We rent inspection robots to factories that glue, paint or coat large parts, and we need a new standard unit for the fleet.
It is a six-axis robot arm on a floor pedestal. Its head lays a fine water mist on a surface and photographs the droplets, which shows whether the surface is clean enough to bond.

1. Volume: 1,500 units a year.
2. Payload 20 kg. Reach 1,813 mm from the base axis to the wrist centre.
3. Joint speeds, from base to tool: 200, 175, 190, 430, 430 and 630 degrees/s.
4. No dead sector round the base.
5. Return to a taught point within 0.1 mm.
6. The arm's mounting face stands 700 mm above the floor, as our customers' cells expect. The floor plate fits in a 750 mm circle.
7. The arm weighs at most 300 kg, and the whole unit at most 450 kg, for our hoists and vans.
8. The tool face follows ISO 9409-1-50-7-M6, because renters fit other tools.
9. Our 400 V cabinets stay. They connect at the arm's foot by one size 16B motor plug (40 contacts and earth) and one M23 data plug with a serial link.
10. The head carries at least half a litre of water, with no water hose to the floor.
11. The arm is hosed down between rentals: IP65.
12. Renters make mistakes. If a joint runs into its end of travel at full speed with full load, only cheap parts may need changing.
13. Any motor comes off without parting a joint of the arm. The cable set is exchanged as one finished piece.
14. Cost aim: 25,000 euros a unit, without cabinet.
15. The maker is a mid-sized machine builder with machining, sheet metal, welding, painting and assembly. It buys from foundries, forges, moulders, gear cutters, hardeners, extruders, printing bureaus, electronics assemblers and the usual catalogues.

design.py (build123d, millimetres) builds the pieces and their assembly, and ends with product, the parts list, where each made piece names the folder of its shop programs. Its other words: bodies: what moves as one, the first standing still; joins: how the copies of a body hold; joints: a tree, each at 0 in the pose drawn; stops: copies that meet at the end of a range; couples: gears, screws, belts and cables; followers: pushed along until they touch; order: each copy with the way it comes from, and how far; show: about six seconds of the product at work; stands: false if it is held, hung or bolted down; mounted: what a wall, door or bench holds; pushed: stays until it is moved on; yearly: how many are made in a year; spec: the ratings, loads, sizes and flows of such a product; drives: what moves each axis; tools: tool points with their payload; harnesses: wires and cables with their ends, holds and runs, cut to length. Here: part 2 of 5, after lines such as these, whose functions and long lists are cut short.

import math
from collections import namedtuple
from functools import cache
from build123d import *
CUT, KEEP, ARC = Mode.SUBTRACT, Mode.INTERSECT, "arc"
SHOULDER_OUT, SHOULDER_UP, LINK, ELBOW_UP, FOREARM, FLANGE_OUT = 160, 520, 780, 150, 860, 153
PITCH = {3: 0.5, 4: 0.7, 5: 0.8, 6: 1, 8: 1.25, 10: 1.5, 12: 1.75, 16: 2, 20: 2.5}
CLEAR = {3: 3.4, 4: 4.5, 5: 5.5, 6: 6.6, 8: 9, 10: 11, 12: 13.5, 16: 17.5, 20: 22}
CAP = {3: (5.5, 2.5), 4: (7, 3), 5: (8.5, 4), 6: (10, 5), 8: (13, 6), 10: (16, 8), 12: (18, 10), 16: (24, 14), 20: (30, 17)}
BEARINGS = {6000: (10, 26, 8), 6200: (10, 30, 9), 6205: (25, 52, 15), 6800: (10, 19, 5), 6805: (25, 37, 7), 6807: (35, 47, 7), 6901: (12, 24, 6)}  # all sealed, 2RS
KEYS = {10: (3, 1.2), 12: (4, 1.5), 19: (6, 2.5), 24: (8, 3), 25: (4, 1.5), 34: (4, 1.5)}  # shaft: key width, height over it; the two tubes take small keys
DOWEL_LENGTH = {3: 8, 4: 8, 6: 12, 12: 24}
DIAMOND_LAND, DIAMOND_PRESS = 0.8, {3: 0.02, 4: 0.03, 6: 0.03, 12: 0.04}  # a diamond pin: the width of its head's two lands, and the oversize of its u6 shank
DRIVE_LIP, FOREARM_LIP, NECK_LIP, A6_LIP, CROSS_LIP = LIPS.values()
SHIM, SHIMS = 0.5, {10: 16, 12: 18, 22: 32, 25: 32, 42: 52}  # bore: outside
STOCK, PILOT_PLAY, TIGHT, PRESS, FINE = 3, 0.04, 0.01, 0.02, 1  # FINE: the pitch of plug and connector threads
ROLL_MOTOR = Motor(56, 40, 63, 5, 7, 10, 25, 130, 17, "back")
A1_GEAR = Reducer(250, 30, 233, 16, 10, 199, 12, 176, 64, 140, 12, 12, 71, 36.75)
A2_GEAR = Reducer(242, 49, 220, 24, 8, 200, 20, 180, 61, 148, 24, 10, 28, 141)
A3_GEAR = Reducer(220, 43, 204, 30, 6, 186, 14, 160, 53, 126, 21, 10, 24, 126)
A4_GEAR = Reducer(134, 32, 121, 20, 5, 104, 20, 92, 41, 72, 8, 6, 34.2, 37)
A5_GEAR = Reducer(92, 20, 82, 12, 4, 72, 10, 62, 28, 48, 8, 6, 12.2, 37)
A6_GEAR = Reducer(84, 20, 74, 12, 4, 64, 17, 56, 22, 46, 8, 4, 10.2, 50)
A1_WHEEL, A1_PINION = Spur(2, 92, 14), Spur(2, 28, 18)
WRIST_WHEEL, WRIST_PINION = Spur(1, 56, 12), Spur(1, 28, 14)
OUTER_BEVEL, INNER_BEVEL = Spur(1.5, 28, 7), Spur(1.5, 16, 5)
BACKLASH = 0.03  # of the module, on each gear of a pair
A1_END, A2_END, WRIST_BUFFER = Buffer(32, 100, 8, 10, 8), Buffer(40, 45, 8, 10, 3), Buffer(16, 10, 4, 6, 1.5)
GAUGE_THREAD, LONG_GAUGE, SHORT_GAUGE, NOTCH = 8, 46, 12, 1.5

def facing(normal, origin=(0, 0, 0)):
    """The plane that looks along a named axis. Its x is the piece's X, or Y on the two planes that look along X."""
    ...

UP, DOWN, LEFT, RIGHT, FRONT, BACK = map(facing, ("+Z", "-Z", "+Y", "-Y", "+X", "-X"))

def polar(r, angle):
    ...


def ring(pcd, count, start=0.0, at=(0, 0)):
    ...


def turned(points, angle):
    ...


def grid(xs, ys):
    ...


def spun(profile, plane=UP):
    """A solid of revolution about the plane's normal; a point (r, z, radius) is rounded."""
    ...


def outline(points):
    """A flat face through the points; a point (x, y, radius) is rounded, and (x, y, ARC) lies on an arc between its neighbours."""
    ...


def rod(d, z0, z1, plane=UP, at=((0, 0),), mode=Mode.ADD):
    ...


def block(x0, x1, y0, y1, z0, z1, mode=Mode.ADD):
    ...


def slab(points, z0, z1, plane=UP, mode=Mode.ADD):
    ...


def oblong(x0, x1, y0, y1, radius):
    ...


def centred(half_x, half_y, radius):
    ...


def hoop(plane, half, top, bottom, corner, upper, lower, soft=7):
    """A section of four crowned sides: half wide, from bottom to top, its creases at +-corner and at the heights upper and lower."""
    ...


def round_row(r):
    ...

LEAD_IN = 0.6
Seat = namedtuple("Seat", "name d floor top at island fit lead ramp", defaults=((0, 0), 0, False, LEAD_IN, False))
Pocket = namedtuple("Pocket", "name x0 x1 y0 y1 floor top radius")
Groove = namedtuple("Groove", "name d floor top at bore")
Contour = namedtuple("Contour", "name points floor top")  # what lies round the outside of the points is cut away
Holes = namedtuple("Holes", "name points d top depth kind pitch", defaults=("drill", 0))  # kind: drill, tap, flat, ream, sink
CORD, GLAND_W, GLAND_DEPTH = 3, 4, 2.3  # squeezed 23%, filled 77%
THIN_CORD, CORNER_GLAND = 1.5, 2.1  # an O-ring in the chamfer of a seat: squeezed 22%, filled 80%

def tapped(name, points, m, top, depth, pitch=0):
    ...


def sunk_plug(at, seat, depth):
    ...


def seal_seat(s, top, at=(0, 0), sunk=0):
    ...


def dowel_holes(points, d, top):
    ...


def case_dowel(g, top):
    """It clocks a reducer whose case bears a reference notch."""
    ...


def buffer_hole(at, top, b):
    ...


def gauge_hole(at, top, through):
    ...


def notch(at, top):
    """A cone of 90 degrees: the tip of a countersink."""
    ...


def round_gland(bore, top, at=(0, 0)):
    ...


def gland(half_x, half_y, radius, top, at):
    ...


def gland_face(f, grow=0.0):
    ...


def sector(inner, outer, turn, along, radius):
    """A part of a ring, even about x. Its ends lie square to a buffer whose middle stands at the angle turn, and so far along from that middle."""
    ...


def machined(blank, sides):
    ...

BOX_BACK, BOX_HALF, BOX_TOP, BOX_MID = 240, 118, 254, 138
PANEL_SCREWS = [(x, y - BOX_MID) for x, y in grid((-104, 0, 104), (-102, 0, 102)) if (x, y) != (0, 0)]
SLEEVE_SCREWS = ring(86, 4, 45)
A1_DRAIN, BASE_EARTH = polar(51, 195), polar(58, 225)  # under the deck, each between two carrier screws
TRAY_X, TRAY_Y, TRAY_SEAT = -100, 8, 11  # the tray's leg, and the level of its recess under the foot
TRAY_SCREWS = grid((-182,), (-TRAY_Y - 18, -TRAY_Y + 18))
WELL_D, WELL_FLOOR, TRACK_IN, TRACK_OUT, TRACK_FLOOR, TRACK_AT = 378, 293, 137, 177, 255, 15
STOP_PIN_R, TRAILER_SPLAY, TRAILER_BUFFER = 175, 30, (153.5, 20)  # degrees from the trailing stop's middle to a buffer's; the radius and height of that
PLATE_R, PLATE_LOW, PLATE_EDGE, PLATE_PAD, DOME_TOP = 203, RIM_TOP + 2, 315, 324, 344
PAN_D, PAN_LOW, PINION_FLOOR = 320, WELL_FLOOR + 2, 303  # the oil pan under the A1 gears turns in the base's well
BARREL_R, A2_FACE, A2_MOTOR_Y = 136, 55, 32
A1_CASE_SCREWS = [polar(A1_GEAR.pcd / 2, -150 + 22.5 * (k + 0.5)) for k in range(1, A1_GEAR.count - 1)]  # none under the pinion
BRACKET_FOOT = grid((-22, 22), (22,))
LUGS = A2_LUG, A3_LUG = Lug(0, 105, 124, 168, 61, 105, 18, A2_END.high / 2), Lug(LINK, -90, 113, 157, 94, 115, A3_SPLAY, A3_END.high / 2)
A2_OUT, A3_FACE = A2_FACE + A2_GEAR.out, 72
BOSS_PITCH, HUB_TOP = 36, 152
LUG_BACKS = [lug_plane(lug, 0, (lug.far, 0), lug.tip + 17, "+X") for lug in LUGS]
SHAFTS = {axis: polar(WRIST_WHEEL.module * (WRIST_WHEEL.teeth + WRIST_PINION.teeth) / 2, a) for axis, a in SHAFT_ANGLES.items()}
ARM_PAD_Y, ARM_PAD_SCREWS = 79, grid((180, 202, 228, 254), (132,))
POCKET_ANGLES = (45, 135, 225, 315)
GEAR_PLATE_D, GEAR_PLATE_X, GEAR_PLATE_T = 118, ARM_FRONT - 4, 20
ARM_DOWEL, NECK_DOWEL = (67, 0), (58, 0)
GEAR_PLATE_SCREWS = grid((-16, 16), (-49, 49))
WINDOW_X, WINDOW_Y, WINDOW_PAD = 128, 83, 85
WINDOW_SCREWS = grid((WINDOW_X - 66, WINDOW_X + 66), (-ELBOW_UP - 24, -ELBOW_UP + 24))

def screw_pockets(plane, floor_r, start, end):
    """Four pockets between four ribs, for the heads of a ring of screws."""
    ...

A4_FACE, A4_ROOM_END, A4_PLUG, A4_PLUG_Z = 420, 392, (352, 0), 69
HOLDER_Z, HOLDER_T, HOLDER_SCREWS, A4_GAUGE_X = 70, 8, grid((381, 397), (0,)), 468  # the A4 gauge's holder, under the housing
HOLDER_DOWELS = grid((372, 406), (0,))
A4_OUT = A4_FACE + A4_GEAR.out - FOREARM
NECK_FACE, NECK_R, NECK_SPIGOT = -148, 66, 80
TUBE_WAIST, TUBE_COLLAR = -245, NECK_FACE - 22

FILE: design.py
TUBE_SCREWS = [polar(58, a + b) for a in POCKET_ANGLES for b in (-18, -6, 6, 18)]
TUBE_SCREW_SEAT, TUBE_GLAND = NECK_FACE - 14, round_gland(46, -A4_OUT)
TUBE_FLOAT = 0.5  # the 6205 in the neck locates the A5 tube; the outer ring of its 6805 slides so far each way in an H7 seat
TUBE_SEAT_FLOOR = -A4_OUT - BEARINGS[6805][2] - 2 * TUBE_FLOAT
FOREARM_SEAL = seal_seat(FOREARM_LIP, TUBE_SEAT_FLOOR, sunk=1)
TUBE_SIDES = [
    (BACK, [Seat("rear face", 136, 3 - A4_OUT, 8 - A4_OUT), Seat("carrier seat", A4_GEAR.carrier, -A4_OUT, 3 - A4_OUT, fit=True),
            Seat("bearing seat", BEARINGS[6805][1], TUBE_SEAT_FLOOR, -A4_OUT, fit=True), Seat("shaft way", 31, -A4_OUT - 26, TUBE_SEAT_FLOOR), FOREARM_SEAL,
            tapped("carrier screws", ring(A4_GEAR.out_pcd, A4_GEAR.out_count), 6, -A4_OUT, 16), TUBE_GLAND]),
    (FRONT, [Seat("neck face", 138, NECK_FACE, NECK_FACE + 5), Seat("neck seat", NECK_SPIGOT, NECK_FACE - 5, NECK_FACE, fit=True),
             Holes("neck screws", TUBE_SCREWS, CLEAR[6], NECK_FACE, 17), dowel_holes([NECK_DOWEL], 6, NECK_FACE)]),
    (DOWN, [notch((A4_GAUGE_X - FOREARM, 0), 64.3)])]


@cache
def tube_skin():
    with BuildPart() as part:
        add(spun([(0, A4_OUT - 6), (65.5, A4_OUT - 6), (50, TUBE_WAIST, 150), (NECK_R, TUBE_COLLAR, 40), (NECK_R, NECK_FACE + STOCK), (0, NECK_FACE + STOCK)], FRONT))
        add(screw_pockets(FRONT, 51.5, TUBE_SCREW_SEAT - 40, TUBE_SCREW_SEAT), mode=CUT)
    return part.part


def tube_room():
    return spun([(0, A4_OUT - 20), (14, A4_OUT - 20), (14, A4_OUT + 22), (56, A4_OUT + 22, 8), (43, TUBE_WAIST, 100), (44, NECK_FACE - 28, 10), (36, NECK_FACE - 16), (36, NECK_FACE + 20), (0, NECK_FACE + 20)], FRONT)


def tube_casting():
    return tube_skin() - tube_room()


def make_forearm_tube():
    return machined(tube_casting(), TUBE_SIDES)


# ---- Wrist neck
NECK_HALF, NECK_BARREL_R, NECK_BEARING_X = 42, 49, -80
NECK_COLLAR, NECK_PLUG_Z = NECK_FACE + 10, 44.5
NECK_ROWS = [(NECK_COLLAR, *round_row(NECK_R - 1)), (-128, 55, 54, -54, 41, 40, -40), (-114, 45, 44, -44, 36, 35, -35), (-98, 40, 37.5, -37.5, 35, 31, -31), (-81, 38.5, 33.8, -33.8, 35, 29, -29),
             *((x, 38, 31, -31, 35, 28, -28) for x in (-55, -30))]
NECK_MOUTH, PINION_WAY = Seat("mouth", 66, 126, 4 - NECK_FACE), 47
NECK_SEAL, TRUNNION_SEAL = seal_seat(NECK_LIP, NECK_MOUTH.floor), seal_seat(CROSS_LIP, 44, sunk=1)
NECK_CLIP_X = NECK_BEARING_X - BEARINGS[6205][2] - SHIM  # the two circlips behind the bearing's shims
RATING_AT, RATING_SIZE, RATING_Y, RATING_T = -77, (22, 8), 37.5, 0.5  # the wrist's rating plate: its middle, half sizes, seat and thickness
RATING_RIVETS = ring(38, 2, at=(RATING_AT, 0))
NECK_SIDES = [
    (BACK, [Seat("spigot end", 140, 4 - NECK_FACE, 9 - NECK_FACE), Seat("tube face", 140, -NECK_FACE, 4 - NECK_FACE, island=NECK_SPIGOT - PILOT_PLAY, fit=True),
            NECK_MOUTH, Seat("bearing seat", 52, -NECK_BEARING_X, NECK_MOUTH.floor, fit=True),
            Groove("circlip groove", 55, -NECK_CLIP_X - 0.15, 2 - NECK_CLIP_X, (0, 0), 52), NECK_SEAL, tapped("tube screws", TUBE_SCREWS, 6, -NECK_FACE, 16),
            dowel_holes([NECK_DOWEL], 6, -NECK_FACE)]),
    (LEFT, [Seat("case face", 104, NECK_HALF, NECK_HALF + 4), Seat("case seat", A5_GEAR.spigot, 31, NECK_HALF, fit=True, lead=CORNER_GLAND), Seat("bevel room", 52, -24, 31),
            Seat("bearing seat", 26 - TIGHT, -32, -24, fit=True), tapped("case screws", ring(A5_GEAR.pcd, A5_GEAR.count, 15), 4, NECK_HALF, 12), case_dowel(A5_GEAR, NECK_HALF)]),
    (RIGHT, [Seat("trunnion end", 48, 52, 56), Seat("trunnion", 80, 45, 52, island=35 + TIGHT, fit=True), Seat("shoulder", 84, NECK_HALF, 45, island=39),
             Seat("bearing seat", 26 - TIGHT, 44, 52, fit=True), TRUNNION_SEAL, Seat("shaft way", 20, 31, TRUNNION_SEAL.floor), Holes("rivet holes", RATING_RIVETS, 2, RATING_Y, 4.5)]),
    *((side, sunk_plug((0, 0), NECK_PLUG_Z, 22)) for side in (UP, DOWN))]


@cache
def neck_skin():
    with BuildPart() as part:
        loft([hoop(FRONT.offset(x), *row) for x, *row in NECK_ROWS])
        add(spun([(0, NECK_FACE - 7), (43, NECK_FACE - 7), (45, NECK_FACE - STOCK), (NECK_R, NECK_FACE - STOCK), (NECK_R, NECK_COLLAR), (0, NECK_COLLAR + 2)], FRONT))
        add(spun([(0, -55), (21, -55), (22, -NECK_HALF), (NECK_BARREL_R - 1, -NECK_HALF, 4), (NECK_BARREL_R, 0), (NECK_BARREL_R - 1, NECK_HALF + STOCK), (0, NECK_HALF + STOCK)], LEFT))
        loft([RIGHT.offset(RATING_Y + y) * Pos(RATING_AT, 0) * outline(centred(*(half + 1 + y for half in RATING_SIZE), 3)) for y in (0, 4)], ruled=True, mode=CUT)  # a flat for the rating plate
        for s in (-1, 1):
            for flank in (LEFT, RIGHT):  # two pockets in each flank, with a rib between them
                loft([flank.offset(y) * outline([(-130 - d, s * (7 - d), 4), (-100 + 2 * d, s * (7 - d), 3), (-130 - d, s * (32 + 3 * d), 3)]) for y, d in ((41, 0), (66, 1.2))], ruled=True, mode=CUT)
    return part.part


def neck_room():
    with BuildPart() as part:
        mouth, way = NECK_MOUTH.d / 2 - STOCK, PINION_WAY / 2
        add(spun([(0, NECK_FACE - 18), (mouth, NECK_FACE - 18), (mouth, -NECK_MOUTH.floor - STOCK), (way, -NECK_MOUTH.floor - STOCK), (way, -12), (20, -8), (20, 0), (0, 0)], FRONT))
        add(spun([(0, -21), (23, -21), (23, 45), (22, 80), (0, 80)], LEFT))
    return part.part


def neck_casting():
    return neck_skin() - neck_room()


def make_wrist_neck():
    return machined(neck_casting(), NECK_SIDES)


# ---- Swing housing with its two cheeks
CROSS_X, BELT_FLOOR, ROLLER_AT, ROLLER_OFFSET = 75, 58, (37.5, 14.5), 1.2  # second cross shaft, and the belt's roller with its eccentric
ROLLER_SCREW = (ROLLER_AT[0] + ROLLER_OFFSET, ROLLER_AT[1])
NOSE_HALF, NOSE_PLUG, NOSE_PLUG_Z, NOSE_BUFFER, NOSE_BUFFER_Z = 32, (80, 18), 27, (86, 0), 30
A5_GAUGE_Y, A5_GAUGE_Z = 54, A5_GEAR.od / 2 + 1 + SHORT_GAUGE
CHEEK_IN, CHEEK_SEAM, CHEEK_OUT, CHEEK_R, CHEEK_END = NECK_HALF + 2, 72, 88, 53, 126
A6_FACE, COVER_SCREW_Y = 120, 83
COVER_SCREWS = grid((CROSS_X / 2,), (-33, 33))
CHEEK_SCREWS = [*grid((70,), (-10, 10)), *grid((90,), (-18, 18))]
CHEEK_DOWELS = grid((62, 92), (0,))
A5_OUT = NECK_HALF + A5_GEAR.out
CROSS, CROSS_CLIP_Y = (CROSS_X, 0), 52 + SHIM
CROSS_MOUTH, CROSS_GROOVE, CROSS_STEP_Y = 32, 33.7, 51.5
SPRING_FLOOR = 54  # the A5 reducer locates the swing; the outer ring of the bearing opposite slides in its seat, on a wave spring
COVER_GLAND = gland((CHEEK_END + CHEEK_R) / 2 - 5.5, CHEEK_R - 5.5, 38.5, CHEEK_SEAM, ((CHEEK_END - CHEEK_R) / 2, 0))
SWING_SIDES = [
    (RIGHT, [Pocket("cover face", -66, 139, -66, 66, CHEEK_SEAM, CHEEK_SEAM + 4, 40), Pocket("belt room", -26, CROSS_X + 26, -26, 26, BELT_FLOOR, CHEEK_SEAM, 12),
             Seat("mouth", CROSS_MOUTH, CROSS_STEP_Y, BELT_FLOOR, CROSS, fit=True), Seat("bearing seat", 30, 24, CROSS_STEP_Y, CROSS, fit=True, ramp=True), Seat("bevel room", 27, -2, 24, CROSS),
             Groove("circlip groove", CROSS_GROOVE, CROSS_CLIP_Y - 0.1, CROSS_CLIP_Y + 1.2, CROSS, CROSS_MOUTH),
             tapped("cover screws", COVER_SCREWS, 8, CHEEK_SEAM, 17), tapped("roller screw", [ROLLER_SCREW], 4, BELT_FLOOR, 9.5), COVER_GLAND]),
    (LEFT, [Pocket("cheek face", 44, 130, -52, 52, CHEEK_IN, CHEEK_IN + 4, 11), Seat("bearing seat", 47, -SPRING_FLOOR, -CHEEK_IN, fit=True), Seat("shaft way", 40, -59, -SPRING_FLOOR),
            tapped("cheek screws", CHEEK_SCREWS, 6, CHEEK_IN, 14), dowel_holes(CHEEK_DOWELS, 6, CHEEK_IN)]),
    (FRONT, [Seat("case face", 87, A6_FACE, A6_FACE + 5), Seat("case seat", A6_GEAR.spigot, 102, A6_FACE, fit=True, lead=CORNER_GLAND), Seat("bevel room", 32, 72, 102),
             tapped("case screws", ring(A6_GEAR.pcd, A6_GEAR.count, 15), 4, A6_FACE, 12), case_dowel(A6_GEAR, A6_FACE)]),
    *((side, [*sunk_plug((NOSE_PLUG[0], s * NOSE_PLUG[1]), NOSE_PLUG_Z, 29), Holes("buffer face", [NOSE_BUFFER], 18, NOSE_HALF + 1, NOSE_HALF + 1 - NOSE_BUFFER_Z, "flat"),
              buffer_hole([NOSE_BUFFER], NOSE_BUFFER_Z, WRIST_BUFFER)]) for side, s in ((UP, 1), (DOWN, -1)))]
COVER_SIDES = [(LEFT, [Pocket("joint face", -66, 139, -66, 66, -CHEEK_SEAM, 4 - CHEEK_SEAM, 40), Holes("screw holes", COVER_SCREWS, CLEAR[8], -CHEEK_SEAM, 17)]),
               (RIGHT, [Holes("countersinks", COVER_SCREWS, 20, CHEEK_OUT, CHEEK_OUT - COVER_SCREW_Y - 1.04, "sink")])]
CHEEK_SIDES = [(RIGHT, [Pocket("joint face", -66, 139, -66, 66, -CHEEK_IN, 4 - CHEEK_IN, 40), Seat("reducer room", 95, 3 - A5_OUT, -CHEEK_IN),
                        Seat("carrier seat", A5_GEAR.carrier, -A5_OUT, 3 - A5_OUT, fit=True), dowel_holes(CHEEK_DOWELS, 6, -CHEEK_IN)]),
               (LEFT, [Holes("counterbores", ring(A5_GEAR.out_pcd, A5_GEAR.out_count) + CHEEK_SCREWS, 11, CHEEK_OUT, 10, "flat"),
                       Holes("carrier screws", ring(A5_GEAR.out_pcd, A5_GEAR.out_count), CLEAR[6], CHEEK_OUT - 10, 10), Holes("cheek screws", CHEEK_SCREWS, CLEAR[6], CHEEK_OUT - 10, 36)]),
               (DOWN, [Holes("gauge face", [(0, -A5_GAUGE_Y)], 16, A5_GAUGE_Z + 3, 3, "flat"), gauge_hole((0, -A5_GAUGE_Y), A5_GAUGE_Z, SHORT_GAUGE)])]


def cheek_plan(plane, level):
    return plane.offset(level) * outline(oblong(-CHEEK_R, CHEEK_END, -CHEEK_R, CHEEK_R, 44))


def cheek_casting(plane, start):
    """A cheek's outside: flat along its middle and bevelled to both sides."""
    with BuildPart() as part:
        extrude(cheek_plan(plane, start - STOCK), CHEEK_OUT + 5 - start, taper=1.2)
        across = Plane(origin=(0, 0, 0), x_dir=plane.y_dir, z_dir=plane.x_dir)
        slab([(-60, 0), (60, 0), (60, CHEEK_OUT - 9), (17, CHEEK_OUT, 12), (-17, CHEEK_OUT, 12), (-60, CHEEK_OUT - 9)], -70, 140, across, KEEP)
        flanks = part.faces().filter_by(lambda f: abs(f.normal_at().Y) < 0.3)
        fillet([e for f in flanks for e in f.edges() if min(abs(v.Y) for v in e.vertices()) > CHEEK_SEAM], 5)
    return part.part


def make_gear_cover():
    return machined(cheek_casting(RIGHT, CHEEK_SEAM), COVER_SIDES)


def cheek_room():
    return spun([(0, 10), (43, 10), (45, CHEEK_IN - STOCK), (44, 65, 4), (0, 65)], LEFT)


def drive_cheek_skin():
    with BuildPart() as part:
        add(cheek_casting(LEFT, CHEEK_IN))
        loft([LEFT.offset(y) * outline(oblong(d - 12, 12 - d, 47, A5_GAUGE_Z + 2 - d, 3)) for y, d in ((CHEEK_IN - STOCK, 0), (A5_GAUGE_Y + 11, 1))], ruled=True)  # boss of the A5 gauge
    return part.part


def drive_cheek_casting():
    return drive_cheek_skin() - cheek_room()


def make_drive_cheek():
    return machined(drive_cheek_casting(), CHEEK_SIDES)


@cache
def swing_skin():
    with BuildPart() as part:
        extrude(-cheek_plan(RIGHT, CHEEK_SEAM + STOCK), CHEEK_SEAM + STOCK - CHEEK_IN, taper=1.2)
        nose = lambda d: outline([(53 + d, d - 8, 8), (76 + d, d - NOSE_HALF, 10), (117 - d, d - NOSE_HALF, 3), (117 - d, NOSE_HALF - d, 3), (76 + d, NOSE_HALF - d, 10), (53 + d, 8 - d, 8)])
        loft([LEFT.offset(-CHEEK_IN - 2) * nose(0), LEFT.offset(CHEEK_IN + STOCK) * nose(1.7)])
        add(spun([(0, 96), (31, 96), (A6_GEAR.od / 2, 105), (A6_GEAR.od / 2, A6_FACE + STOCK), (0, A6_FACE + STOCK)], FRONT))
    return part.part


def swing_room():
    with BuildPart() as part:
        add(spun([(0, CROSS_X), (13, CROSS_X), (13, 105), (29, 105), (29, 135), (0, 135)], FRONT))
        add(spun([(0, -23.5), (10, -23.5), (11, CHEEK_SEAM + STOCK), (10, 100), (0, 100)], facing("-Y", (CROSS_X, 0, 0))))
    return part.part


def swing_casting():
    return swing_skin() - swing_room()


def make_swing_housing():
    return machined(swing_casting(), SWING_SIDES)


# ---- Standard parts
@cache
def cap_screw(m, length):
    head, socket = CAP[m]
    tip = min(0.12 * m, 0.6)
    with BuildPart() as part:
        add(spun([(0, -length), (m / 2 - tip, -length), (m / 2, tip - length), (m / 2, 0), (head / 2, 0), (head / 2, 0.9 * m), (head / 2 - 0.1 * m, m), (0, m)]))
        slab(ring(socket / math.cos(math.pi / 6), 6), 0.45 * m, m, mode=CUT)
    return part.part


def make_cover_screw():
    with BuildPart() as part:
        add(spun([(0, -25), (3.2, -25), (4, -24.2), (4, -4.96), (8.96, 0), (0, 0)]))
        slab(ring(5.8, 6), -3.5, 0, mode=CUT)
    return part.part


def make_oil_plug():
    with BuildPart() as part:
        add(spun([(0, -8), (4.4, -8), (5, -7.4), (5, 0), (7, 0), (7, 3), (0, 3)]))
        slab(ring(5.8, 6), -2, 3, mode=CUT)
    return part.part


@cache
def make_bond_screw():
    """Its captive toothed washer keeps the ring terminal pressed on bare metal."""
    with BuildPart() as part:
        add(Pos(0, 0, 1) * cap_screw(5, 8))
        slab([polar(5 - 0.5 * (k % 2), 15 * k) for k in range(24)], 0, 1)
    return part.part


@cache
def dowel(d, length):
    return spun(bush(d, 0, 0, length, 0.1 * d))


@cache
def diamond_pin(d):
    """Its round shank is pressed in under z = 0. Its head bears on two lands, toward +y and -y, and is relieved along x."""
    half, r, waist, land, shoulder = DOWEL_LENGTH[d] / 2, (d - PILOT_PLAY) / 2, d / 3, DIAMOND_LAND / 2, -0.5
    shank, apex = d + DIAMOND_PRESS[d], math.sqrt(r ** 2 - land ** 2) * waist / (waist - land)
    with BuildPart() as part:
        add(spun(bush(2 * r, 0, -half, half, 0.1 * d)))
        slab([(waist, 0), (0, apex), (-waist, 0), (0, -apex)], shoulder, half, mode=KEEP)
        add(spun([*bush(shank, 0, -half, half, 0.1 * d)[:2], (shank / 2, shoulder), (0, shoulder), (0, -half)]))
    return part.part


@cache
def buffer(b):
    return spun([(0, -b.stud_l), (b.stud / 2, -b.stud_l), (b.stud / 2, 0), (b.d / 2, 0), (b.d / 2, b.high, b.edge), (0, b.high)])


@cache
def buffer_block(b):
    with BuildPart() as part:
        slab(oblong(-b.long / 2, b.long / 2, -b.wide / 2, b.wide / 2, 2), 0, b.high)
        rod(CLEAR[b.screw], 0, b.back, mode=CUT)
        rod(CAP[b.screw][0] + 0.5, b.back, b.high, mode=CUT)
    return part.part


@cache
def gauge(length):
    """A cartridge under its cap; its sprung pin is drawn back."""
    with BuildPart() as part:
        add(spun([(0, -length), (GAUGE_THREAD / 2 - 0.6, -length), (GAUGE_THREAD / 2, 0.6 - length), (GAUGE_THREAD / 2, 0), (4.5, 0), (4.5, 10, 1), (0, 10)]))
        slab(ring(12.7, 6), 0, 4)
    return part.part


def sleeve(outer, inner, z0, z1):
    return spun([(inner / 2, z0), (outer / 2, z0), (outer / 2, z1), (inner / 2, z1)])


@cache
def inner_ring(number):
    bore, outer, width = BEARINGS[number]
    return sleeve(bore + 0.32 * (outer - bore), bore, 0, width)


@cache
def outer_ring(number):
    bore, outer, width = BEARINGS[number]
    return sleeve(outer, bore + 0.32 * (outer - bore) + 0.1, 0, width)


@cache
def lip_seal(s):
    """Its open side, +z, looks toward the grease."""
    r, rim = s.d / 2, s.outer / 2
    return spun([(r + 0.4, 0), (rim, 0), (rim, s.width), (rim - 1.2, s.width), (rim - 1.2, 1.2), (r + 1.4, 1.2), (r + 1.4, s.width - 0.5), (r + 0.4, s.width - 0.5), (r - 0.2, s.width - 1.2)])


@cache
def shim(bore):
    return sleeve(SHIMS[bore] - 0.1, bore + 0.1, 0, SHIM)


def make_wave_spring():
    """It stands 3 high when free; its waves are drawn 0.2 higher than their room."""
    waves, t, high = 4, 0.5, SPRING_FLOOR - 52 + 0.2
    rims = [Edge.make_spline([Vector(*polar(r, a), (high - t) * math.sin(math.radians(waves * a / 2)) ** 2) for a in range(0, 360, 15)], periodic=True) for r in (20.5, 23.25)]
    with BuildPart() as part:
        add(Solid.extrude(Face.make_surface_from_curves(*rims), (0, 0, t)))
    return part.part


def circlip(bore, groove, thickness):
    with BuildPart() as part:
        add(sleeve(groove, bore - 4, 0, thickness))
        block(0, groove, -3, 3, 0, thickness, CUT)
    return part.part


ShaftClip = namedtuple("ShaftClip", "groove thickness outer")
SHAFT_CLIPS = {10: ShaftClip(9.6, 1, 12.8), 12: ShaftClip(11.5, 1, 15.1), 25: ShaftClip(23.9, 1.2, 30)}  # circlips to DIN 471


def shaft_circlip(d):
    c = SHAFT_CLIPS[d]
    with BuildPart() as part:
        add(sleeve(c.outer, c.groove, 0, c.thickness))
        block(0, c.outer, -1, 1, 0, c.thickness, CUT)
    return part.part


@cache
def o_ring(bore, cord):
    with BuildPart() as part:
        Torus((bore + cord) / 2, cord / 2)
    return part.part


def laid_ring(f):
    """An O-ring as it lies in an oblong groove."""
    x, y = (f.x1 - f.x0) / 2, (f.y1 - f.y0) / 2
    path = outline(oblong(-x, x, -y, y, f.radius)).outer_wire()
    with BuildPart() as part:
        sweep(Plane(path @ 0, z_dir=path % 0) * Face(Wire.make_circle(CORD / 2)), path)
    return part.part


def ring_bore(f):
    return round(gland_face(f).outer_wire().length / math.pi - CORD)


# Keyed hubs with a set screw opposite the key: bore, outside, the screw's thread and its place along the hub
Hub = namedtuple("Hub", "bore outer m z")
SET_SCREWS = {3: 4, 4: 5, 6: 8}  # thread: length
HUBS = {"A1 pinion": Hub(24, 40, 6, 31), "A2 reducer input": Hub(24, 40, 6, -62), "A3 reducer input": Hub(19, 35, 6, -56), "Drive coupling": Hub(12, 24, 4, 12), "A6 coupling": Hub(10, 25, 3, 6.5),
        "A5 bevel pinion": Hub(25, 36, 4, 35), "A5 bevel wheel": Hub(12, 30, 4, 27), "A6 bevel": Hub(10, 18, 3, 18.5)}

def set_screw_side(h):
    return [(BACK, [tapped("set screw", [(0, -h.z)], h.m, h.outer / 2, (h.outer - h.bore) / 2 + 3 * PITCH[h.m])])]


@cache
def set_screw(m):
    length, tip = SET_SCREWS[m], 0.11 * m
    with BuildPart() as part:
        add(spun([(0, -length), (m / 2 - tip, -length), (m / 2, tip - length), (m / 2, 0), (0, 0)]))
        slab(ring(m / 2 / math.cos(math.pi / 6), 6), -0.39 * length, 0, mode=CUT)
    return part.part


def key_plan(width, length):
    return oblong(-length / 2, length / 2, -width / 2, width / 2, width / 2 - 0.1)


@cache
def key(width):
    """A parallel key to DIN 6885, lying along z with its underside on x = 0."""
    with BuildPart() as part:
        slab(key_plan(width, KEY_LENGTH[width]), 0, width, KEY_SIDE)
    return part.part


KEY_LENGTH, KEY_SIDE = {3: 8, 4: 10}, Plane((0, 0, 0), x_dir=(0, 0, 1), z_dir=(1, 0, 0))


def key_floor(d):
    return d / 2 + KEYS[d][1] - KEYS[d][0]


def key_seats(d, places):
    w = KEYS[d][0]
    return [(KEY_SIDE, [Pocket("key seat", z - KEY_LENGTH[w] / 2, z + KEY_LENGTH[w] / 2, (PRESS - w) / 2, (w - PRESS) / 2, key_floor(d), d / 2 + 0.5, w / 2 - 0.1) for z in places])]


def fitted_key(d, z0, z1):
    block(0, d / 2 + KEYS[d][1], -KEYS[d][0] / 2, KEYS[d][0] / 2, z0, z1)


def keyway(d, z0, z1):
    block(0, d / 2 + KEYS[d][1] + 0.2, -KEYS[d][0] / 2, KEYS[d][0] / 2, z0, z1, CUT)


# ---- Servomotors: flange face on z = 0, shaft along +z
def motor_body(m, z0, z1, notched=True):
    h, c = m.side / 2, m.pcd / 2 / math.sqrt(2) - CAP[m.screw][0] / 2 - 1
    quarter = [(h, c, 1), (c, c, 3), (c, h, 1)] if notched else [(h, h - 0.05 * m.side), (h - 0.05 * m.side, h)]
    slab([(*tuple(Vector(p[:2]).rotate(Axis.Z, a))[:2], *p[2:]) for a in range(0, 360, 90) for p in quarter], z0, z1)


def motor_splits(m):
    return -round(0.58 * m.length), -round(0.76 * m.length)


def motor_sockets(m):
    """Mouth and way out of the power socket and of the resolver socket."""
    high, z, gap = m.side / 2 + 0.8 * m.plug, 15 - m.length, m.plug / 2 + 4
    if m.way == "side":
        return [((high, 24, z + 2 * gap), (0, 1, 0)), ((high, 24, z), (0, 1, 0))]
    return [((high, s * gap, z + 26), (0, 0, 1)) if m.way == "front" else ((0, s * gap, -m.length - 12), (0, 0, -1)) for s in (-1, 1)]


@cache
def motor_stator(m):
    with BuildPart() as part:
        motor_body(m, -m.flange, 0, False)
        motor_body(m, motor_splits(m)[0], -m.flange)
        rod(m.pilot - PILOT_PLAY, 0, 3)
        rod(0.5 * m.side + 1, motor_splits(m)[0], -m.flange - 6, mode=CUT)
        rod(m.shaft + 4.1, -m.length, 3, mode=CUT)
        rod(CLEAR[m.screw], -m.flange, 0, at=ring(m.pcd, 4, 45), mode=CUT)
    return part.part


@cache
def motor_brake(m):
    front, back = motor_splits(m)
    with BuildPart() as part:
        motor_body(m, back, front)
        chamfer(part.edges().group_by(Axis.Z)[-1], 0.6)
        rod(0.6 * m.side + 1, back, back + 8, mode=CUT)
        rod(m.shaft + 4.1, back, front, mode=CUT)
    return part.part


@cache
def motor_resolver(m):
    front = motor_splits(m)[1]
    with BuildPart() as part:
        motor_body(m, -m.length, front)
        chamfer(part.edges().group_by(Axis.Z)[-1] + part.edges().group_by(Axis.Z)[0], 0.6)
        rod(0.3 * m.side, -m.length - 3, -m.length)
        rod(0.35 * m.side + 1, 6 - m.length, front, mode=CUT)
        for mouth, way in motor_sockets(m):
            socket = Plane(mouth, z_dir=way)
            rod(m.plug, -13 if m.way == "back" else -34, 0, socket)
            rod(m.plug - 4, -3, 0, socket, mode=CUT)
            if m.way != "back":
                y = mouth[1] * (m.way == "front")
                block(m.side / 2 - 1, mouth[0], y - 8, y + 8, 7 - m.length, front - 1 if m.way == "side" else 23 - m.length)
    return part.part


@cache
def motor_rotor(m):
    front, back = motor_splits(m)
    with BuildPart() as part:
        rod(m.shaft - TIGHT, 0, m.shaft_l)
        chamfer(part.edges().sort_by(Axis.Z)[-1], 0.5)
        fitted_key(m.shaft, 9, m.shaft_l - 3)
        rod(m.shaft + 4, 8 - m.length, 5)
        rod(0.5 * m.side, front + 0.1, -m.flange - 6.1)  # magnets
        rod(0.6 * m.side, back + 1, back + 7)  # brake disc
        rod(0.35 * m.side, 8 - m.length, 22 - m.length)  # resolver rotor
    return part.part


def case_screws(g):
    return A1_CASE_SCREWS if g is A1_GEAR else ring(g.pcd, g.count, 15 * (g.count == 12))


def main_bearings(g):
    """Radial depth, width and places of the two main bearings."""
    width = round(g.flange / 4)
    return (g.spigot - g.carrier) / 4, width, (2 - g.spigot_l, g.flange - 5 - width)


def reducer_case(g):
    depth, width, places = main_bearings(g)
    r, pilot = g.carrier / 2 + 0.5, (g.spigot - PILOT_PLAY) / 2
    with BuildPart() as part:
        add(spun([(r, -g.spigot_l), (pilot - 0.6, -g.spigot_l), (pilot, 0.6 - g.spigot_l), (pilot, 0), (g.od / 2 - 1, 0), (g.od / 2, 1), (g.od / 2, g.flange - 1), (g.od / 2 - 1, g.flange), (r, g.flange)]))
        for z, w in ((places[0], width), (places[1], width), (g.flange - 4, 4)):
            rod(g.carrier + 2 * depth, z, z + w, mode=CUT)
        rod(CLEAR[g.screw], 0, g.flange, at=case_screws(g), mode=CUT)
        if g.spigot > 100:
            add(sleeve(g.spigot + 7.8, g.spigot + 2.2, 0, 1.6), mode=CUT)  # O-ring groove
        if g in CASE_NOTCHES:
            pin = case_dowel(g, 0)
            rod(pin.d, 0, pin.depth, at=pin.points, mode=CUT)
    return machined(part.part, [*([(case_rim(g, *CASE_NOTCHES[g]), [notch((0, 0), 0)])] if g in CASE_NOTCHES else []),
                                *([(case_rim(g, *CASE_DIMPLES[g]), [Holes("dimple", [(0, 0)], 6, 0, 1.5, "flat")])] if g in CASE_DIMPLES else [])])


# Angle and level on the case's rim
CASE_NOTCHES = {A2_GEAR: (A2_LUG.turn, -LUG_BACKS[0].origin.Y - A2_FACE), A3_GEAR: (A3_LUG.turn, -LUG_BACKS[1].origin.Y - A3_FACE), A5_GEAR: (90, A5_GAUGE_Y - NECK_HALF), A6_GEAR: (-90, 17.5)}
CASE_DIMPLES = {A2_GEAR: (-7.5, 24), A4_GEAR: (81, 18)}


def case_rim(g, angle, z):
    return Plane((*polar(g.od / 2, angle), z), z_dir=(*polar(1, angle), 0))


@cache
def reducer_bearing(g):
    depth, width, _ = main_bearings(g)
    return sleeve(g.carrier + 2 * depth, g.carrier + 0.04, 0, width)


def reducer_seal(g):
    depth = main_bearings(g)[0]
    return sleeve(g.carrier + 2 * depth, g.carrier - 0.25 * depth, g.flange - 4, g.flange)  # its lip presses on the carrier


def reducer_carrier(g):
    with BuildPart() as part:
        rod(g.carrier - 2 * PILOT_PLAY, -g.spigot_l, g.out)
        chamfer(part.edges().sort_by(Axis.Z)[-1], 0.5)
        rod(g.bore, -g.spigot_l, g.out - 6 * (g.bore < 20), mode=CUT)
        if g in INPUT_SHAFTS:
            rod(INPUT_SHAFTS[g] + 0.1, -g.spigot_l, 12, mode=CUT)
            rod(INPUT_SHAFTS[g] + 14.1, 0, 10, mode=CUT)
        holes = ring(g.out_pcd, g.out_count, 22.5 * (g is A6_GEAR))
        if g is A4_GEAR:
            rod(CLEAR[g.out_screw], -g.spigot_l, g.out, at=holes, mode=CUT)
        else:
            rod(g.out_screw, g.out - 2.5 * g.out_screw, g.out, at=holes, mode=CUT)
    return part.part


INPUT_SHAFTS = {A1_GEAR: 90, A4_GEAR: 34, A5_GEAR: 16, A6_GEAR: 14}  # each runs in a bearing of its own inside the carrier


def flank(g, radius, pitch_r):
    """Half a tooth's angle at a radius, on an involute of 20 degrees."""
    base = pitch_r * math.cos(math.radians(20))
    involute = lambda r: math.tan(a := math.acos(min(base / r, 1))) - a
    return (math.pi / 2 - BACKLASH) * g.module / (2 * pitch_r) + involute(pitch_r) - involute(radius)


def toothed(g, half_tooth):
    """A face with teeth all round, from half a tooth given as (radius, angle) from root to tip."""
    edges = []
    for k in range(g.teeth):
        up, down, after = ([polar(r, (k + n) * 360 / g.teeth + s * math.degrees(a)) for r, a in half_tooth] for n, s in ((0, -1), (0, 1), (1, -1)))
        edges += [Edge.make_spline([Vector(p) for p in up]), Edge.make_line(up[-1], down[-1]), Edge.make_spline([Vector(p) for p in down[::-1]]), Edge.make_line(down[0], after[0])]
    return Face(Wire(edges))


def spur_teeth(g, z):
    r = g.module * g.teeth / 2
    extrude(Pos(0, 0, z) * toothed(g, [(r + h * g.module, flank(g, r + h * g.module, r)) for h in (-1.25, -0.8, -0.3, 0.3, 1)]), g.width, dir=(0, 0, 1))


def make_a1_centre_gear():
    with BuildPart() as part:
        spur_teeth(A1_WHEEL, -30)
        rod(INPUT_SHAFTS[A1_GEAR], -16, 11.9)
        rod(INPUT_SHAFTS[A1_GEAR] + 14, 0.05, 9.95)
        rod(A1_GEAR.bore, -30, 12, mode=CUT)
    return part.part


def input_gear(g, m, motor_face, h):
    """The reducer's input shaft; it is keyed on the motor, whose flange lies at z = -motor_face."""
    end = m.shaft_l - motor_face
    with BuildPart() as part:
        rod(h.outer, 5 - motor_face, end + 8)
        rod(g.bore - 1, end, 10)
        rod(m.shaft, 5 - motor_face, end + 1, mode=CUT)
        keyway(m.shaft, 5 - motor_face, end)
    return machined(part.part, set_screw_side(h))


A4_WHEEL_X, A5_WHEEL_X = 374, 358


def make_a4_input():
    start = A4_WHEEL_X - A4_FACE
    with BuildPart() as part:
        rod(INPUT_SHAFTS[A4_GEAR] + 3 * TIGHT, start, A4_GEAR.out - 5)
        rod(INPUT_SHAFTS[A4_GEAR] + 14, 0.05, 9.95)
        rod(40, start + WRIST_WHEEL.width, -A4_GEAR.spigot_l - 0.1)
        fitted_key(34, start + 1, start + 11)
        rod(27, start, A4_GEAR.out, mode=CUT)
    return part.part


def wrist_input(g, name, apex):
    """The bevel gear, whose cone's apex lies at z = apex, backs onto a shim on the shoulder."""
    d, bore, b = INPUT_SHAFTS[g], HUBS[name].bore, BEVELS[name]
    with BuildPart() as part:
        rod(bore - TIGHT, apex + b.keyway - 3, g.out - 6.1)
        rod(d, apex + b.end, 11.9)
        rod(d + 14, 0.05, 9.95)
    return machined(part.part, key_seats(bore, [apex + b.key]))


# ---- Gears, shafts and couplings, along z
# From the cone's apex: the back of the hub's shim, and the end of the keyway, which stops short of the teeth; the bore under the teeth; the key's middle
Bevel = namedtuple("Bevel", "teeth end keyway toe_bore key")
BEVELS = {"A5 bevel pinion": Bevel(OUTER_BEVEL, 41, 23.5, 20, 35), "A5 bevel wheel": Bevel(OUTER_BEVEL, 31.5, 20, 12, 25.5), "A6 bevel": Bevel(INNER_BEVEL, 23, 12.8, 10, 17)}
A5_PINION, A5_BEVEL, A6_BEVEL = BEVELS.values()


@cache
def mitre_gear(name):
    """A mitre gear with its cone's apex at the origin."""
    (g, back, key_end, toe_bore, _), hub = BEVELS[name], HUBS[name]
    end = back - SHIM
    r, s = g.module * g.teeth / 2, math.sqrt(0.5)
    cone, toe = r / s, 1 - g.width * s / r
    heights = [h * g.module for h in (-1.25, -0.8, -0.3, 0.3, 1)]
    face = toothed(g, [(r * (cone + h) / (cone - h), flank(g, cone + h, cone) / s) for h in heights])
    low, high = heights[0] * s - 0.3, heights[-1] * s + 0.3
    with BuildPart() as part:
        loft([Pos(0, 0, r * k) * face.scale(k, about=(0, 0, 0)) for k in (0.55, 1.2)], ruled=True)
        add(spun([(0, (r - low) * toe), ((r + low) * toe, (r - low) * toe), ((r + high) * toe, (r - high) * toe), (r + high, r - high), (r + low, r - low), (0, r - low)]), mode=KEEP)
        rod(hub.outer, r - low - 1, end)
        rod(toe_bore, 0, key_end, mode=CUT)
        rod(hub.bore, key_end, end, mode=CUT)
        keyway(hub.bore, key_end, end)
    return machined(part.part, set_screw_side(hub))


def bush(outer, bore, z0, z1, c=0.4):
    """The half section of a bush or, with no bore, a shaft, with a lead-in at each edge."""
    outside = [(outer / 2 - c, z0), (outer / 2, z0 + c), (outer / 2, z1 - c), (outer / 2 - c, z1)]
    return outside + bore_line(bore, z0, z1, c)


def bore_line(bore, z0, z1, c=0.4):
    return [(bore / 2 + c, z1), (bore / 2, z1 - c), (bore / 2, z0 + c), (bore / 2 + c, z0)] if bore else [(0, z1), (0, z0)]


def gear_blank(g, bore, hub=0, length=0):
    tip = g.module * (g.teeth + 2) / 2
    return [(tip, 0), (tip, g.width), *([(hub / 2, g.width), (hub / 2, length)] if hub else []), *bore_line(bore, 0, length or g.width)]


GEARS = {"A1 pinion": (A1_PINION, 24, 40, 44), "Wrist pinion": (WRIST_PINION, 12, 20, 30), "A4 wheel": (WRIST_WHEEL, 34), "A5 wheel": (WRIST_WHEEL, 25)}


@cache
def spur_gear(name):
    g, bore, *hub = GEARS[name]
    length = hub[1] if hub else g.width
    with BuildPart() as part:
        spur_teeth(g, 0)
        if hub:
            rod(hub[0], 0, length)
        add(spun([(0, 0), (0, length), *bore_line(bore, 0, length)]), mode=CUT)
        keyway(bore, 0, length)
    return machined(part.part, set_screw_side(HUBS[name])) if name in HUBS else part.part


def make_a1_pinion():
    return spur_gear("A1 pinion")


def make_wrist_pinion():
    return spur_gear("Wrist pinion")


def make_a4_wheel():
    return spur_gear("A4 wheel")


def make_a5_wheel():
    return spur_gear("A5 wheel")


# A6 passes the A5 axis by a dry toothed belt 276-3GT-9 on two pulleys of 40 teeth
PULLEY_TEETH, PULLEY_D, PULLEY_W, BELT_W, BELT_BACK, ROLLER_D, ROLLER_HUB = 40, 37.4, 11, 9, 1.3, 18, 12


@cache
def make_pulley():
    with BuildPart() as part:
        rod(PULLEY_D, 0, PULLEY_W)
        rod(1.8, 0, PULLEY_W, at=ring(PULLEY_D - 0.5, PULLEY_TEETH), mode=CUT)
        rod(42, 0, 0.8)  # the two pulleys have their flanges on opposite sides
        rod(CROSS_SHAFT.d, 0, PULLEY_W, mode=CUT)
        keyway(CROSS_SHAFT.d, 0, PULLEY_W)
    return part.part


def belt_face(grow):
    """What the belt runs round, with the dent of the roller on its back."""
    r, roller, (x, y) = PULLEY_D / 2 + grow, ROLLER_D / 2 + BELT_BACK - grow, ROLLER_AT
    leaves = math.degrees(math.atan2(y, x) + math.acos((r + roller) / math.hypot(x, y)))
    (a, b), (c, d) = polar(r, leaves), polar(roller, leaves)
    with BuildSketch() as face:
        with BuildLine():
            Line((0, -r), (CROSS_X, -r))
            ThreePointArc((x - c, y - d), (x, y - roller), (x + c, y - d))
            for centre, s in ((0, 1), (CROSS_X, -1)):
                ThreePointArc((centre, -r), (centre - s * r, 0), (centre + s * a, b))
                Line((centre + s * a, b), (x - s * c, y - d))
        make_face()
    return face.sketch


def make_belt():
    with BuildPart() as part:
        extrude(belt_face(BELT_BACK) - belt_face(0), BELT_W, dir=(0, 0, 1))
    return part.part


def make_roller_hub():
    """Turned about its screw, it tensions the belt."""
    with BuildPart() as part:
        rod(ROLLER_HUB, 0, 12)
        rod(ROLLER_HUB + 2, 3, 9)
        rod(CLEAR[4], 0, 12, at=[(ROLLER_OFFSET, 0)], mode=CUT)
        rod(7.5, 8, 12, at=[(ROLLER_OFFSET, 0)], mode=CUT)
        rod(1.5, 9, 12, at=[(-4.3, 0)], mode=CUT)  # for the pin spanner
    return part.part


def make_roller():
    with BuildPart() as part:
        add(sleeve(ROLLER_D, ROLLER_HUB + 0.1, 1, 11))
        rod(ROLLER_HUB + 2.1, 2.95, 9.05, mode=CUT)
    return part.part


# behind, before: faces of gears and bearings that have a circlip behind or before them; tracks: the middles of the seals' tracks;
# slip: the length that slides in a coupling; shimmed: faces whose circlip is held against the far flank of its groove
Shaft = namedtuple("Shaft", "d start end keys behind before tracks slip shimmed", defaults=[0, ()])
TUBE_BORE, PULLEY_Y = 17, BELT_FLOOR + 0.5
A6_BODY = 15  # the A6 shaft between its bearings: it whirls at 8,000 rpm, and runs at 5,400 at most
SHAFT_BEARINGS, GEAR_PLATE_TOP = (DRIVE_LIP.width + 2, 35), 44
LOCATING_X = GEAR_PLATE_X + SHAFT_BEARINGS[0]  # the rear bearing locates each drive shaft, between two circlips
DRIVE_SHAFT = Shaft(12, -36, 390, (-24, 372), (357, LOCATING_X), (387, LOCATING_X + BEARINGS[6901][2]), (GEAR_PLATE_X + 4,), 26)  # from the elbow
A5_SHIMMED = (NECK_CLIP_X, -A5_PINION.end)
A5_TUBE = Shaft(25, 354.5 - FOREARM, -24, (A5_WHEEL_X + 6 - FOREARM, -A5_PINION.key), (A5_WHEEL_X - FOREARM, *A5_SHIMMED), (A5_WHEEL_X + WRIST_WHEEL.width - FOREARM, NECK_BEARING_X),
                (-FOREARM_SEAL.top + 2, -NECK_SEAL.floor - 1), shimmed=(*A5_SHIMMED, NECK_BEARING_X))  # from the wrist centre
A6_SHAFT = Shaft(10, 340.5 - FOREARM, -10, (347 - FOREARM, -A6_BEVEL.key), (A5_TUBE.start,), (A5_TUBE.end,), (A5_TUBE.start + 6, A5_TUBE.end - 6))
CROSS_SHAFT = Shaft(10, 10, 71.5, (A6_BEVEL.key, PULLEY_Y + PULLEY_W / 2), (24, PULLEY_Y), (52, PULLEY_Y + PULLEY_W), (TRUNNION_SEAL.floor + 1,))
COUPLINGS = {"Drive coupling": 50}  # lengths
JAW_HUB, JAW_GAP, JAW_ANGLE, SPIDER_RING = 13, 11.5, 50, 16.4  # the A6 motor's plug-in coupling: its spider takes up 0.15 mm of offset


def shaft_body(s):
    """Where the A6 shaft is thick."""
    return s.behind[0] + 10, s.before[0] - 10


def shaft_profile(s):
    if s is A6_SHAFT:
        plain, r, (low, high) = bush(s.d + TIGHT, 0, s.start, s.end), (s.d + TIGHT) / 2, shaft_body(s)
        return [*plain[:2], (r, low), (A6_BODY / 2, low + 2.5), (A6_BODY / 2, high - 2.5), (r, high), *plain[2:]]
    if s is not A5_TUBE:
        return bush(s.d + TIGHT, 0, s.start, s.end)
    seat = (BEARINGS[6800][1] - TIGHT) / 2
    seats = bush(s.d + TIGHT, 2 * seat, s.start, s.end)
    return [*seats[:6], (seat, s.end - 5), (TUBE_BORE / 2, s.end - 5), (TUBE_BORE / 2, s.start + 5), (seat, s.start + 5), *seats[6:]]


def clip_grooves(s):
    """Diameter, start and end of each circlip's groove."""
    c = SHAFT_CLIPS[s.d]
    width, back = c.thickness + 0.1, lambda z: 0.1 * (z in s.shimmed)
    return [(c.groove, start, start + width) for start in [z - width + back(z) for z in s.behind] + [z - back(z) for z in s.before]]


def shaft(s):
    with BuildPart() as part:
        add(spun(shaft_profile(s)))
        for groove in clip_grooves(s):
            add(sleeve(s.d + 1, *groove), mode=CUT)
        if s.slip:
            add(sleeve(s.d + 1, s.d - PILOT_PLAY, s.start, s.start + s.slip), mode=CUT)
    return machined(part.part, key_seats(s.d, s.keys))


def make_drive_shaft():
    return shaft(DRIVE_SHAFT)


def make_a5_tube():
    return shaft(A5_TUBE)


def make_a6_shaft():
    return shaft(A6_SHAFT)


def make_cross_shaft():
    return shaft(CROSS_SHAFT)


def coupling(name):
    h, length = HUBS[name], COUPLINGS[name]
    with BuildPart() as part:
        add(spun(bush(h.outer, h.bore, 0, length)))
        keyway(h.bore, 0, length)
    return machined(part.part, set_screw_side(h))


def make_drive_coupling():
    return coupling("Drive coupling")


def jaws(angles, width, z0, z1):
    """Sectors between the spider's ring and the coupling's rim."""
    with BuildSketch(UP.offset(z0)) as sectors:
        for a in angles:
            add(outline([polar(r, a + s * width / 2) for r, s in ((4, -1), (20, -1), (20, 1), (4, 1))]))
        Circle(HUBS["A6 coupling"].outer / 2, mode=KEEP)
        Circle(SPIDER_RING / 2, mode=CUT)
    extrude(sectors.sketch, z1 - z0)


@cache
def make_a6_coupling():
    h = HUBS["A6 coupling"]
    with BuildPart() as part:
        add(spun([(h.outer / 2, 0), (h.outer / 2, JAW_HUB), *bore_line(h.bore, 0, JAW_HUB)]))
        keyway(h.bore, 0, JAW_HUB)
        jaws((45, 225), JAW_ANGLE, JAW_HUB, JAW_HUB + JAW_GAP - 1)
    return machined(part.part, set_screw_side(h))


def make_spider():
    with BuildPart() as part:
        add(sleeve(SPIDER_RING + 0.04, 13.4, JAW_HUB, JAW_HUB + JAW_GAP))
        jaws((0, 90, 180, 270), 90 - JAW_ANGLE, JAW_HUB, JAW_HUB + JAW_GAP)
    return part.part


# The spacer between the bearings of the second cross shaft carries its seal, and an O-ring that is squeezed 20%
SPACER_Y, SPACER_L, SPACER_GROOVE = 33, 10, (27.6, 4, 6)
SPACER = [*bush(29.9, CROSS_LIP.outer, 0, SPACER_L)[:6], *((r, SPACER_L - CROSS_LIP.width) for r in (CROSS_LIP.outer / 2, 10)), *bore_line(20, 0, SPACER_L)[2:]]
SHAFT_SPACER = bush(23.9, 20, 0, SHAFT_BEARINGS[1] - SHAFT_BEARINGS[0] - BEARINGS[6901][2])
SHAFT_CLIP_Z = SHAFT_BEARINGS[1] + BEARINGS[6901][2]


def make_bearing_spacer():
    return spun(SPACER) - sleeve(30, *SPACER_GROOVE)


def make_shaft_spacer():
    return spun(SHAFT_SPACER)


GEAR_PLATE = [*bush(GEAR_PLATE_D - 0.1, 0, 0, GEAR_PLATE_T, LEAD_IN)[:3], (58, GEAR_PLATE_T + 1), *bush(116, ROLL_MOTOR.pilot, 0, GEAR_PLATE_TOP, LEAD_IN)[2:]]
PLATE_GROOVE, A6_MOTOR_GLAND = (115, 12, 14.8), round_gland(46, 0)  # the rim's 2 mm cord is squeezed 25%
GEAR_PLATE_SIDES = [
    (UP, [*(Pocket("step", -64, 64, y, y + 42, GEAR_PLATE_T, GEAR_PLATE_TOP, 10.5) for y in (28, -70)),
          *(f for at in SHAFTS.values() for f in (Seat("bearing seat", 24, SHAFT_BEARINGS[0], GEAR_PLATE_TOP, at, fit=True), Seat("shaft way", 20, -1, SHAFT_BEARINGS[0], at),
                                                  Groove("circlip groove", 25.2, SHAFT_CLIP_Z, SHAFT_CLIP_Z + 1.3, at, 24))),
          Holes("plate screws", GEAR_PLATE_SCREWS, CLEAR[5], GEAR_PLATE_T, 21)]),
    (DOWN, [tapped("motor screws", ring(ROLL_MOTOR.pcd, 4, 45), 5, 0, 13), A6_MOTOR_GLAND, *(seal_seat(DRIVE_LIP, 0, (x, -y)) for x, y in SHAFTS.values())])]


def make_gear_plate():
    return machined(spun(GEAR_PLATE) - sleeve(GEAR_PLATE_D, *PLATE_GROOVE), GEAR_PLATE_SIDES)


SLEEVE_D, SEAL_TRACK = 64.9, (106, 129)  # the lip seal's track is hardened and plunge-ground
SLEEVE = [(30, -6), (50, -6), (50, 0), (SLEEVE_D / 2, 0), (SLEEVE_D / 2, SEAL_TRACK[1]), (31.5, 131), (30, 131), (28.5, 129), (28.5, -4)]
SLEEVE_SIDES = [(DOWN, [Seat("notch for the drain fitting and its socket spanner", 22, -1, 6, A1_DRAIN), Holes("screw holes", SLEEVE_SCREWS, CLEAR[5], 6, 7)])]


def make_cable_sleeve():
    return machined(spun(SLEEVE), SLEEVE_SIDES)


# Tool flange to ISO 9409-1-50-7-M6; its face lies on z = 0
A6_OUT = A6_FACE + A6_GEAR.out - FLANGE_OUT
FLANGE_D = 63
FLANGE = [*bush(FLANGE_D - PILOT_PLAY, 31.5, A6_OUT - 1.5, 0)[:6], (15.75, A6_OUT), (A6_GEAR.carrier / 2, A6_OUT), (A6_GEAR.carrier / 2, A6_OUT - 1.5)]
TOOL_DOWEL, *TOOL_SCREWS = ring(50, 8, 90)
FLANGE_SCREWS = ring(A6_GEAR.out_pcd, A6_GEAR.out_count, 22.5)
FLANGE_SIDES = [(UP, [tapped("tool screws", TOOL_SCREWS, 6, 0, 15), Holes("dowel hole", [TOOL_DOWEL], 6, 0, 7, "ream"),
                      Holes("counterbores", FLANGE_SCREWS, 8, 0, 5, "flat"), Holes("carrier screws", FLANGE_SCREWS, CLEAR[4], -5, 7)]),
                (RIGHT, [notch((0, -10.2), FLANGE_D / 2)])]


def make_tool_flange():
    return machined(spun(FLANGE), FLANGE_SIDES)


# ---- Sheet metal. An angle's foot lies on z = 0 toward -x; holes are (distance from the bend, y, d)
Angle = namedtuple("Angle", "t width foot leg angle foot_holes leg_holes radius slot", defaults=[0, None])  # slot: the middle and width of an eye that is open to the leg's end
RING_D, RING_W, CONDUIT_D, BUNDLE_D, BRANCH_D = 76, 28, 38.7, 17, 9.5
ELBOW_CONDUIT_D = 30.9  # NW23, one size down, to bear the 313 degrees of A3
RING_SLOT, RING_SCREWS = 42, [polar(32, a) for a in (65, 115, 245, 295)]
COLUMN_RING, ARM_RING = 41, (217, 65)
TRAY_T, TRAY_EYE, TRAY_CLAMP_SCREWS, CLINCH_HOLE = 3, 58, grid((0,), (-23, 23)), 6.4
TRAY_BEND = TRAY_X - TRAY_T - 1
COLUMN_BRACKET = Angle(4, 80, 27, 80, 90, [(y - 7, x, CLEAR[6]) for x, y in BRACKET_FOOT], [(COLUMN_RING + s, y, CLEAR[5]) for s, y in RING_SCREWS], slot=(COLUMN_RING, RING_SLOT))
CABLE_TRAY = Angle(TRAY_T, 64, 92, 72, 90, [(TRAY_BEND - x, y + TRAY_Y, CLEAR[5]) for x, y in TRAY_SCREWS], [(TRAY_EYE, y, CLINCH_HOLE) for _, y in TRAY_CLAMP_SCREWS], slot=(TRAY_EYE, 26))
STRIP = Angle(4, 50, 32, 565, 9, [(20, s * BOSS_PITCH / 2, CLEAR[8]) for s in (-1, 1)], [(s, y, 6) for s in (128, 316, 480) for y in (-16, 16)], 18)


def bend_radius(a):
    return a.radius or a.t + 1


def leg_plane(a):
    """The inner face of the leg, x along it from the end of the bend."""
    r = bend_radius(a)
    return Plane(Pos(0, 0, a.t + r) * Rot(0, -a.angle, 0) * Pos(0, 0, -r))


def leg_end(a, start=0):
    w, end, mouth = a.width / 2, start + a.leg, []
    if a.slot:
        r = a.slot[1] / 2
        mouth = [(end, -r, 2), *((start + a.slot[0] - r, y, r - 0.5) for y in (-r, r)), (end, r, 2)]
    return [(end, -w, 4), *mouth, (end, w, 4)]


def angle_piece(a):
    w = a.width / 2
    with BuildPart() as part:
        slab([(0, -w), (0, w), (-a.foot, w, 4), (-a.foot, -w, 4)], 0, a.t)
        revolve(part.faces().sort_by(Axis.X)[-1], Axis((0, 0, a.t + bend_radius(a)), (0, -1, 0)), a.angle)
        slab([(0, w), (0, -w), *leg_end(a)], -a.t, 0, leg_plane(a))
        for s, y, d in a.foot_holes:
            rod(d, 0, a.t, at=[(-s, y)], mode=CUT)
        for s, y, d in a.leg_holes:
            rod(d, -a.t, 0, leg_plane(a), [(s, y)], CUT)
    return part.part


def make_column_bracket():
    return angle_piece(COLUMN_BRACKET)


def make_cable_tray():
    return angle_piece(CABLE_TRAY)


def make_hose_strip():
    return angle_piece(STRIP)


# Flat plates: thickness, outline, round holes by diameter, windows
Flat = namedtuple("Flat", "t outline holes windows", defaults=((),))
X30_AT, X31_AT, EARTH_AT = (-50, -124), (-50, -212), (-82, -58)
# Two nuts lock the earth stud on the bare panel. The inner and the outer ring terminal each have a further nut
EARTH_STUD_L, EARTH_STUD_OUT, EARTH_NUT = 40, 24, 5.2
BOARD_SIZE, BOARD_AT, BOARD_T, STANDOFF_L = (96, 130), (38, -157), 1.6, 10
BOARD_HOLES = grid((-43, 43), (-60, 60))
X30_HOLES, X30_INSERT, X30_BODY = grid((-16, 16), (-51.5, 51.5)), (17.5, 42), (21.5, 46.5)  # heavy-duty housing size 16B: holes 103 x 32, cut-out 86 x 36
X30_GASKET, X30_FLANGE, X30_SEAL, X30_RIM, X30_TOP = 1.25, 5, 22, 24, 40  # levels over the panel's outside; gasket and seal are squeezed by a sixth
X30_FOOT = centred(22, 56.5, 4)
X30_SCREWS = [(X30_AT[0] + x, X30_AT[1] + y) for x, y in X30_HOLES]
STANDOFFS = [(BOARD_AT[0] + x, BOARD_AT[1] + y) for x, y in BOARD_HOLES]
PANEL = Flat(3, oblong(-114, 114, -BOX_MID - 112, -BOX_MID + 112, 8), {5.5: PANEL_SCREWS, 4.5: X30_SCREWS, 20.2: [X31_AT], 6.6: [EARTH_AT], 4.2: STANDOFFS},
             [oblong(X30_AT[0] - 18, X30_AT[0] + 18, X30_AT[1] - 43, X30_AT[1] + 43, 3)])
ARM_BRACKET_END = ARM_RING[1] - 24
ARM_SLOT = [(ARM_RING[0] + s * RING_SLOT / 2, *rest) for s in (-1, 1) for rest in ((ARM_BRACKET_END, 2), (ARM_RING[1] + RING_SLOT / 2, RING_SLOT / 2 - 0.5))[::-s]]
ARM_BRACKET = Flat(4, [(168, 144, 6), (168, 92, 10), (180, ARM_BRACKET_END, 10), *ARM_SLOT, (254, ARM_BRACKET_END, 10), (254, 96, 20), (215, 110, 10), (215, 144, 6)],
                   {6.6: ARM_PAD_SCREWS[:2], 5.5: [(ARM_RING[0] + x, ARM_RING[1] + y) for x, y in turned(RING_SCREWS, 90)]})
GAUGE_HOLDER = Flat(HOLDER_T, oblong(366, A4_GAUGE_X + 9, -9, 9, 4), {4.5: HOLDER_SCREWS})
GAUGE_HOLDER_SIDES = [(UP, [gauge_hole((A4_GAUGE_X, 0), HOLDER_T, HOLDER_T), Holes("dowel holes", HOLDER_DOWELS, 4, HOLDER_T, HOLDER_T + 2, "ream")])]
GROMMET_AT = (WINDOW_X - 38, 15 - ELBOW_UP)
WINDOW_EDGE, GROMMET_D, KEYHOLE_NECK = 41 - ELBOW_UP, 32, 22  # the neck's half angle
KEYHOLE_EYE = [(GROMMET_AT[0] + x, GROMMET_AT[1] + y, *[ARC] * (k % 2)) for k, (x, y) in enumerate(polar(GROMMET_D / 2, a) for a in (90 - KEYHOLE_NECK, 0, -90, 180, 90 + KEYHOLE_NECK))]
KEYHOLE = [(KEYHOLE_EYE[0][0], WINDOW_EDGE), *KEYHOLE_EYE, (KEYHOLE_EYE[-1][0], WINDOW_EDGE)]
WINDOW_RIM = oblong(WINDOW_X - 74, WINDOW_X + 74, -ELBOW_UP - 41, WINDOW_EDGE, 9)
WINDOW_COVER = Flat(3, [*WINDOW_RIM[:3], *KEYHOLE, WINDOW_RIM[3]], {5.5: WINDOW_SCREWS})


def flat_piece(f):
    with BuildPart() as part:
        slab(f.outline, 0, f.t)
        for d, points in f.holes.items():
            rod(d, 0, f.t, at=points, mode=CUT)
        for window in f.windows:
            slab(window, 0, f.t, mode=CUT)
    return part.part


def make_connector_panel():
    return flat_piece(PANEL)


def make_arm_bracket():
    return flat_piece(ARM_BRACKET)


def make_window_cover():
    return flat_piece(WINDOW_COVER)


def make_gauge_holder():
    return machined(flat_piece(GAUGE_HOLDER), GAUGE_HOLDER_SIDES)


def make_resolver_board():
    w, h = BOARD_SIZE
    return flat_piece(Flat(BOARD_T, [(-w / 2, -h / 2), (w / 2, -h / 2), (w / 2, h / 2), (-w / 2, h / 2)], {3.2: BOARD_HOLES}))


# ---- End stops
TRAILER = Contour("body", sector(TRACK_IN + 0.15, TRACK_OUT - 0.15, TRAILER_SPLAY, -A1_END.high / 2, 1), 0, WELL_FLOOR + 1 - TRACK_FLOOR)

TRAILER_HEAD = Contour("head", sector(PAN_D / 2 + 2, WELL_D / 2 - 1.5, TRAILER_SPLAY, -A1_END.high / 2, 1), TRAILER.top, PLATE_LOW - TRACK_FLOOR - 0.4)
TRAILER_ENDS = [Plane(Rot(0, 0, s * TRAILER_SPLAY) * facing(normal, (TRAILER_BUFFER[0], -s * A1_END.high / 2, TRAILER_BUFFER[1])).location) for s, normal in ((-1, "-Y"), (1, "+Y"))]
TRAILER_SIDES = [(end, [buffer_hole([(0, 0)], 0, A1_END)]) for end in TRAILER_ENDS]
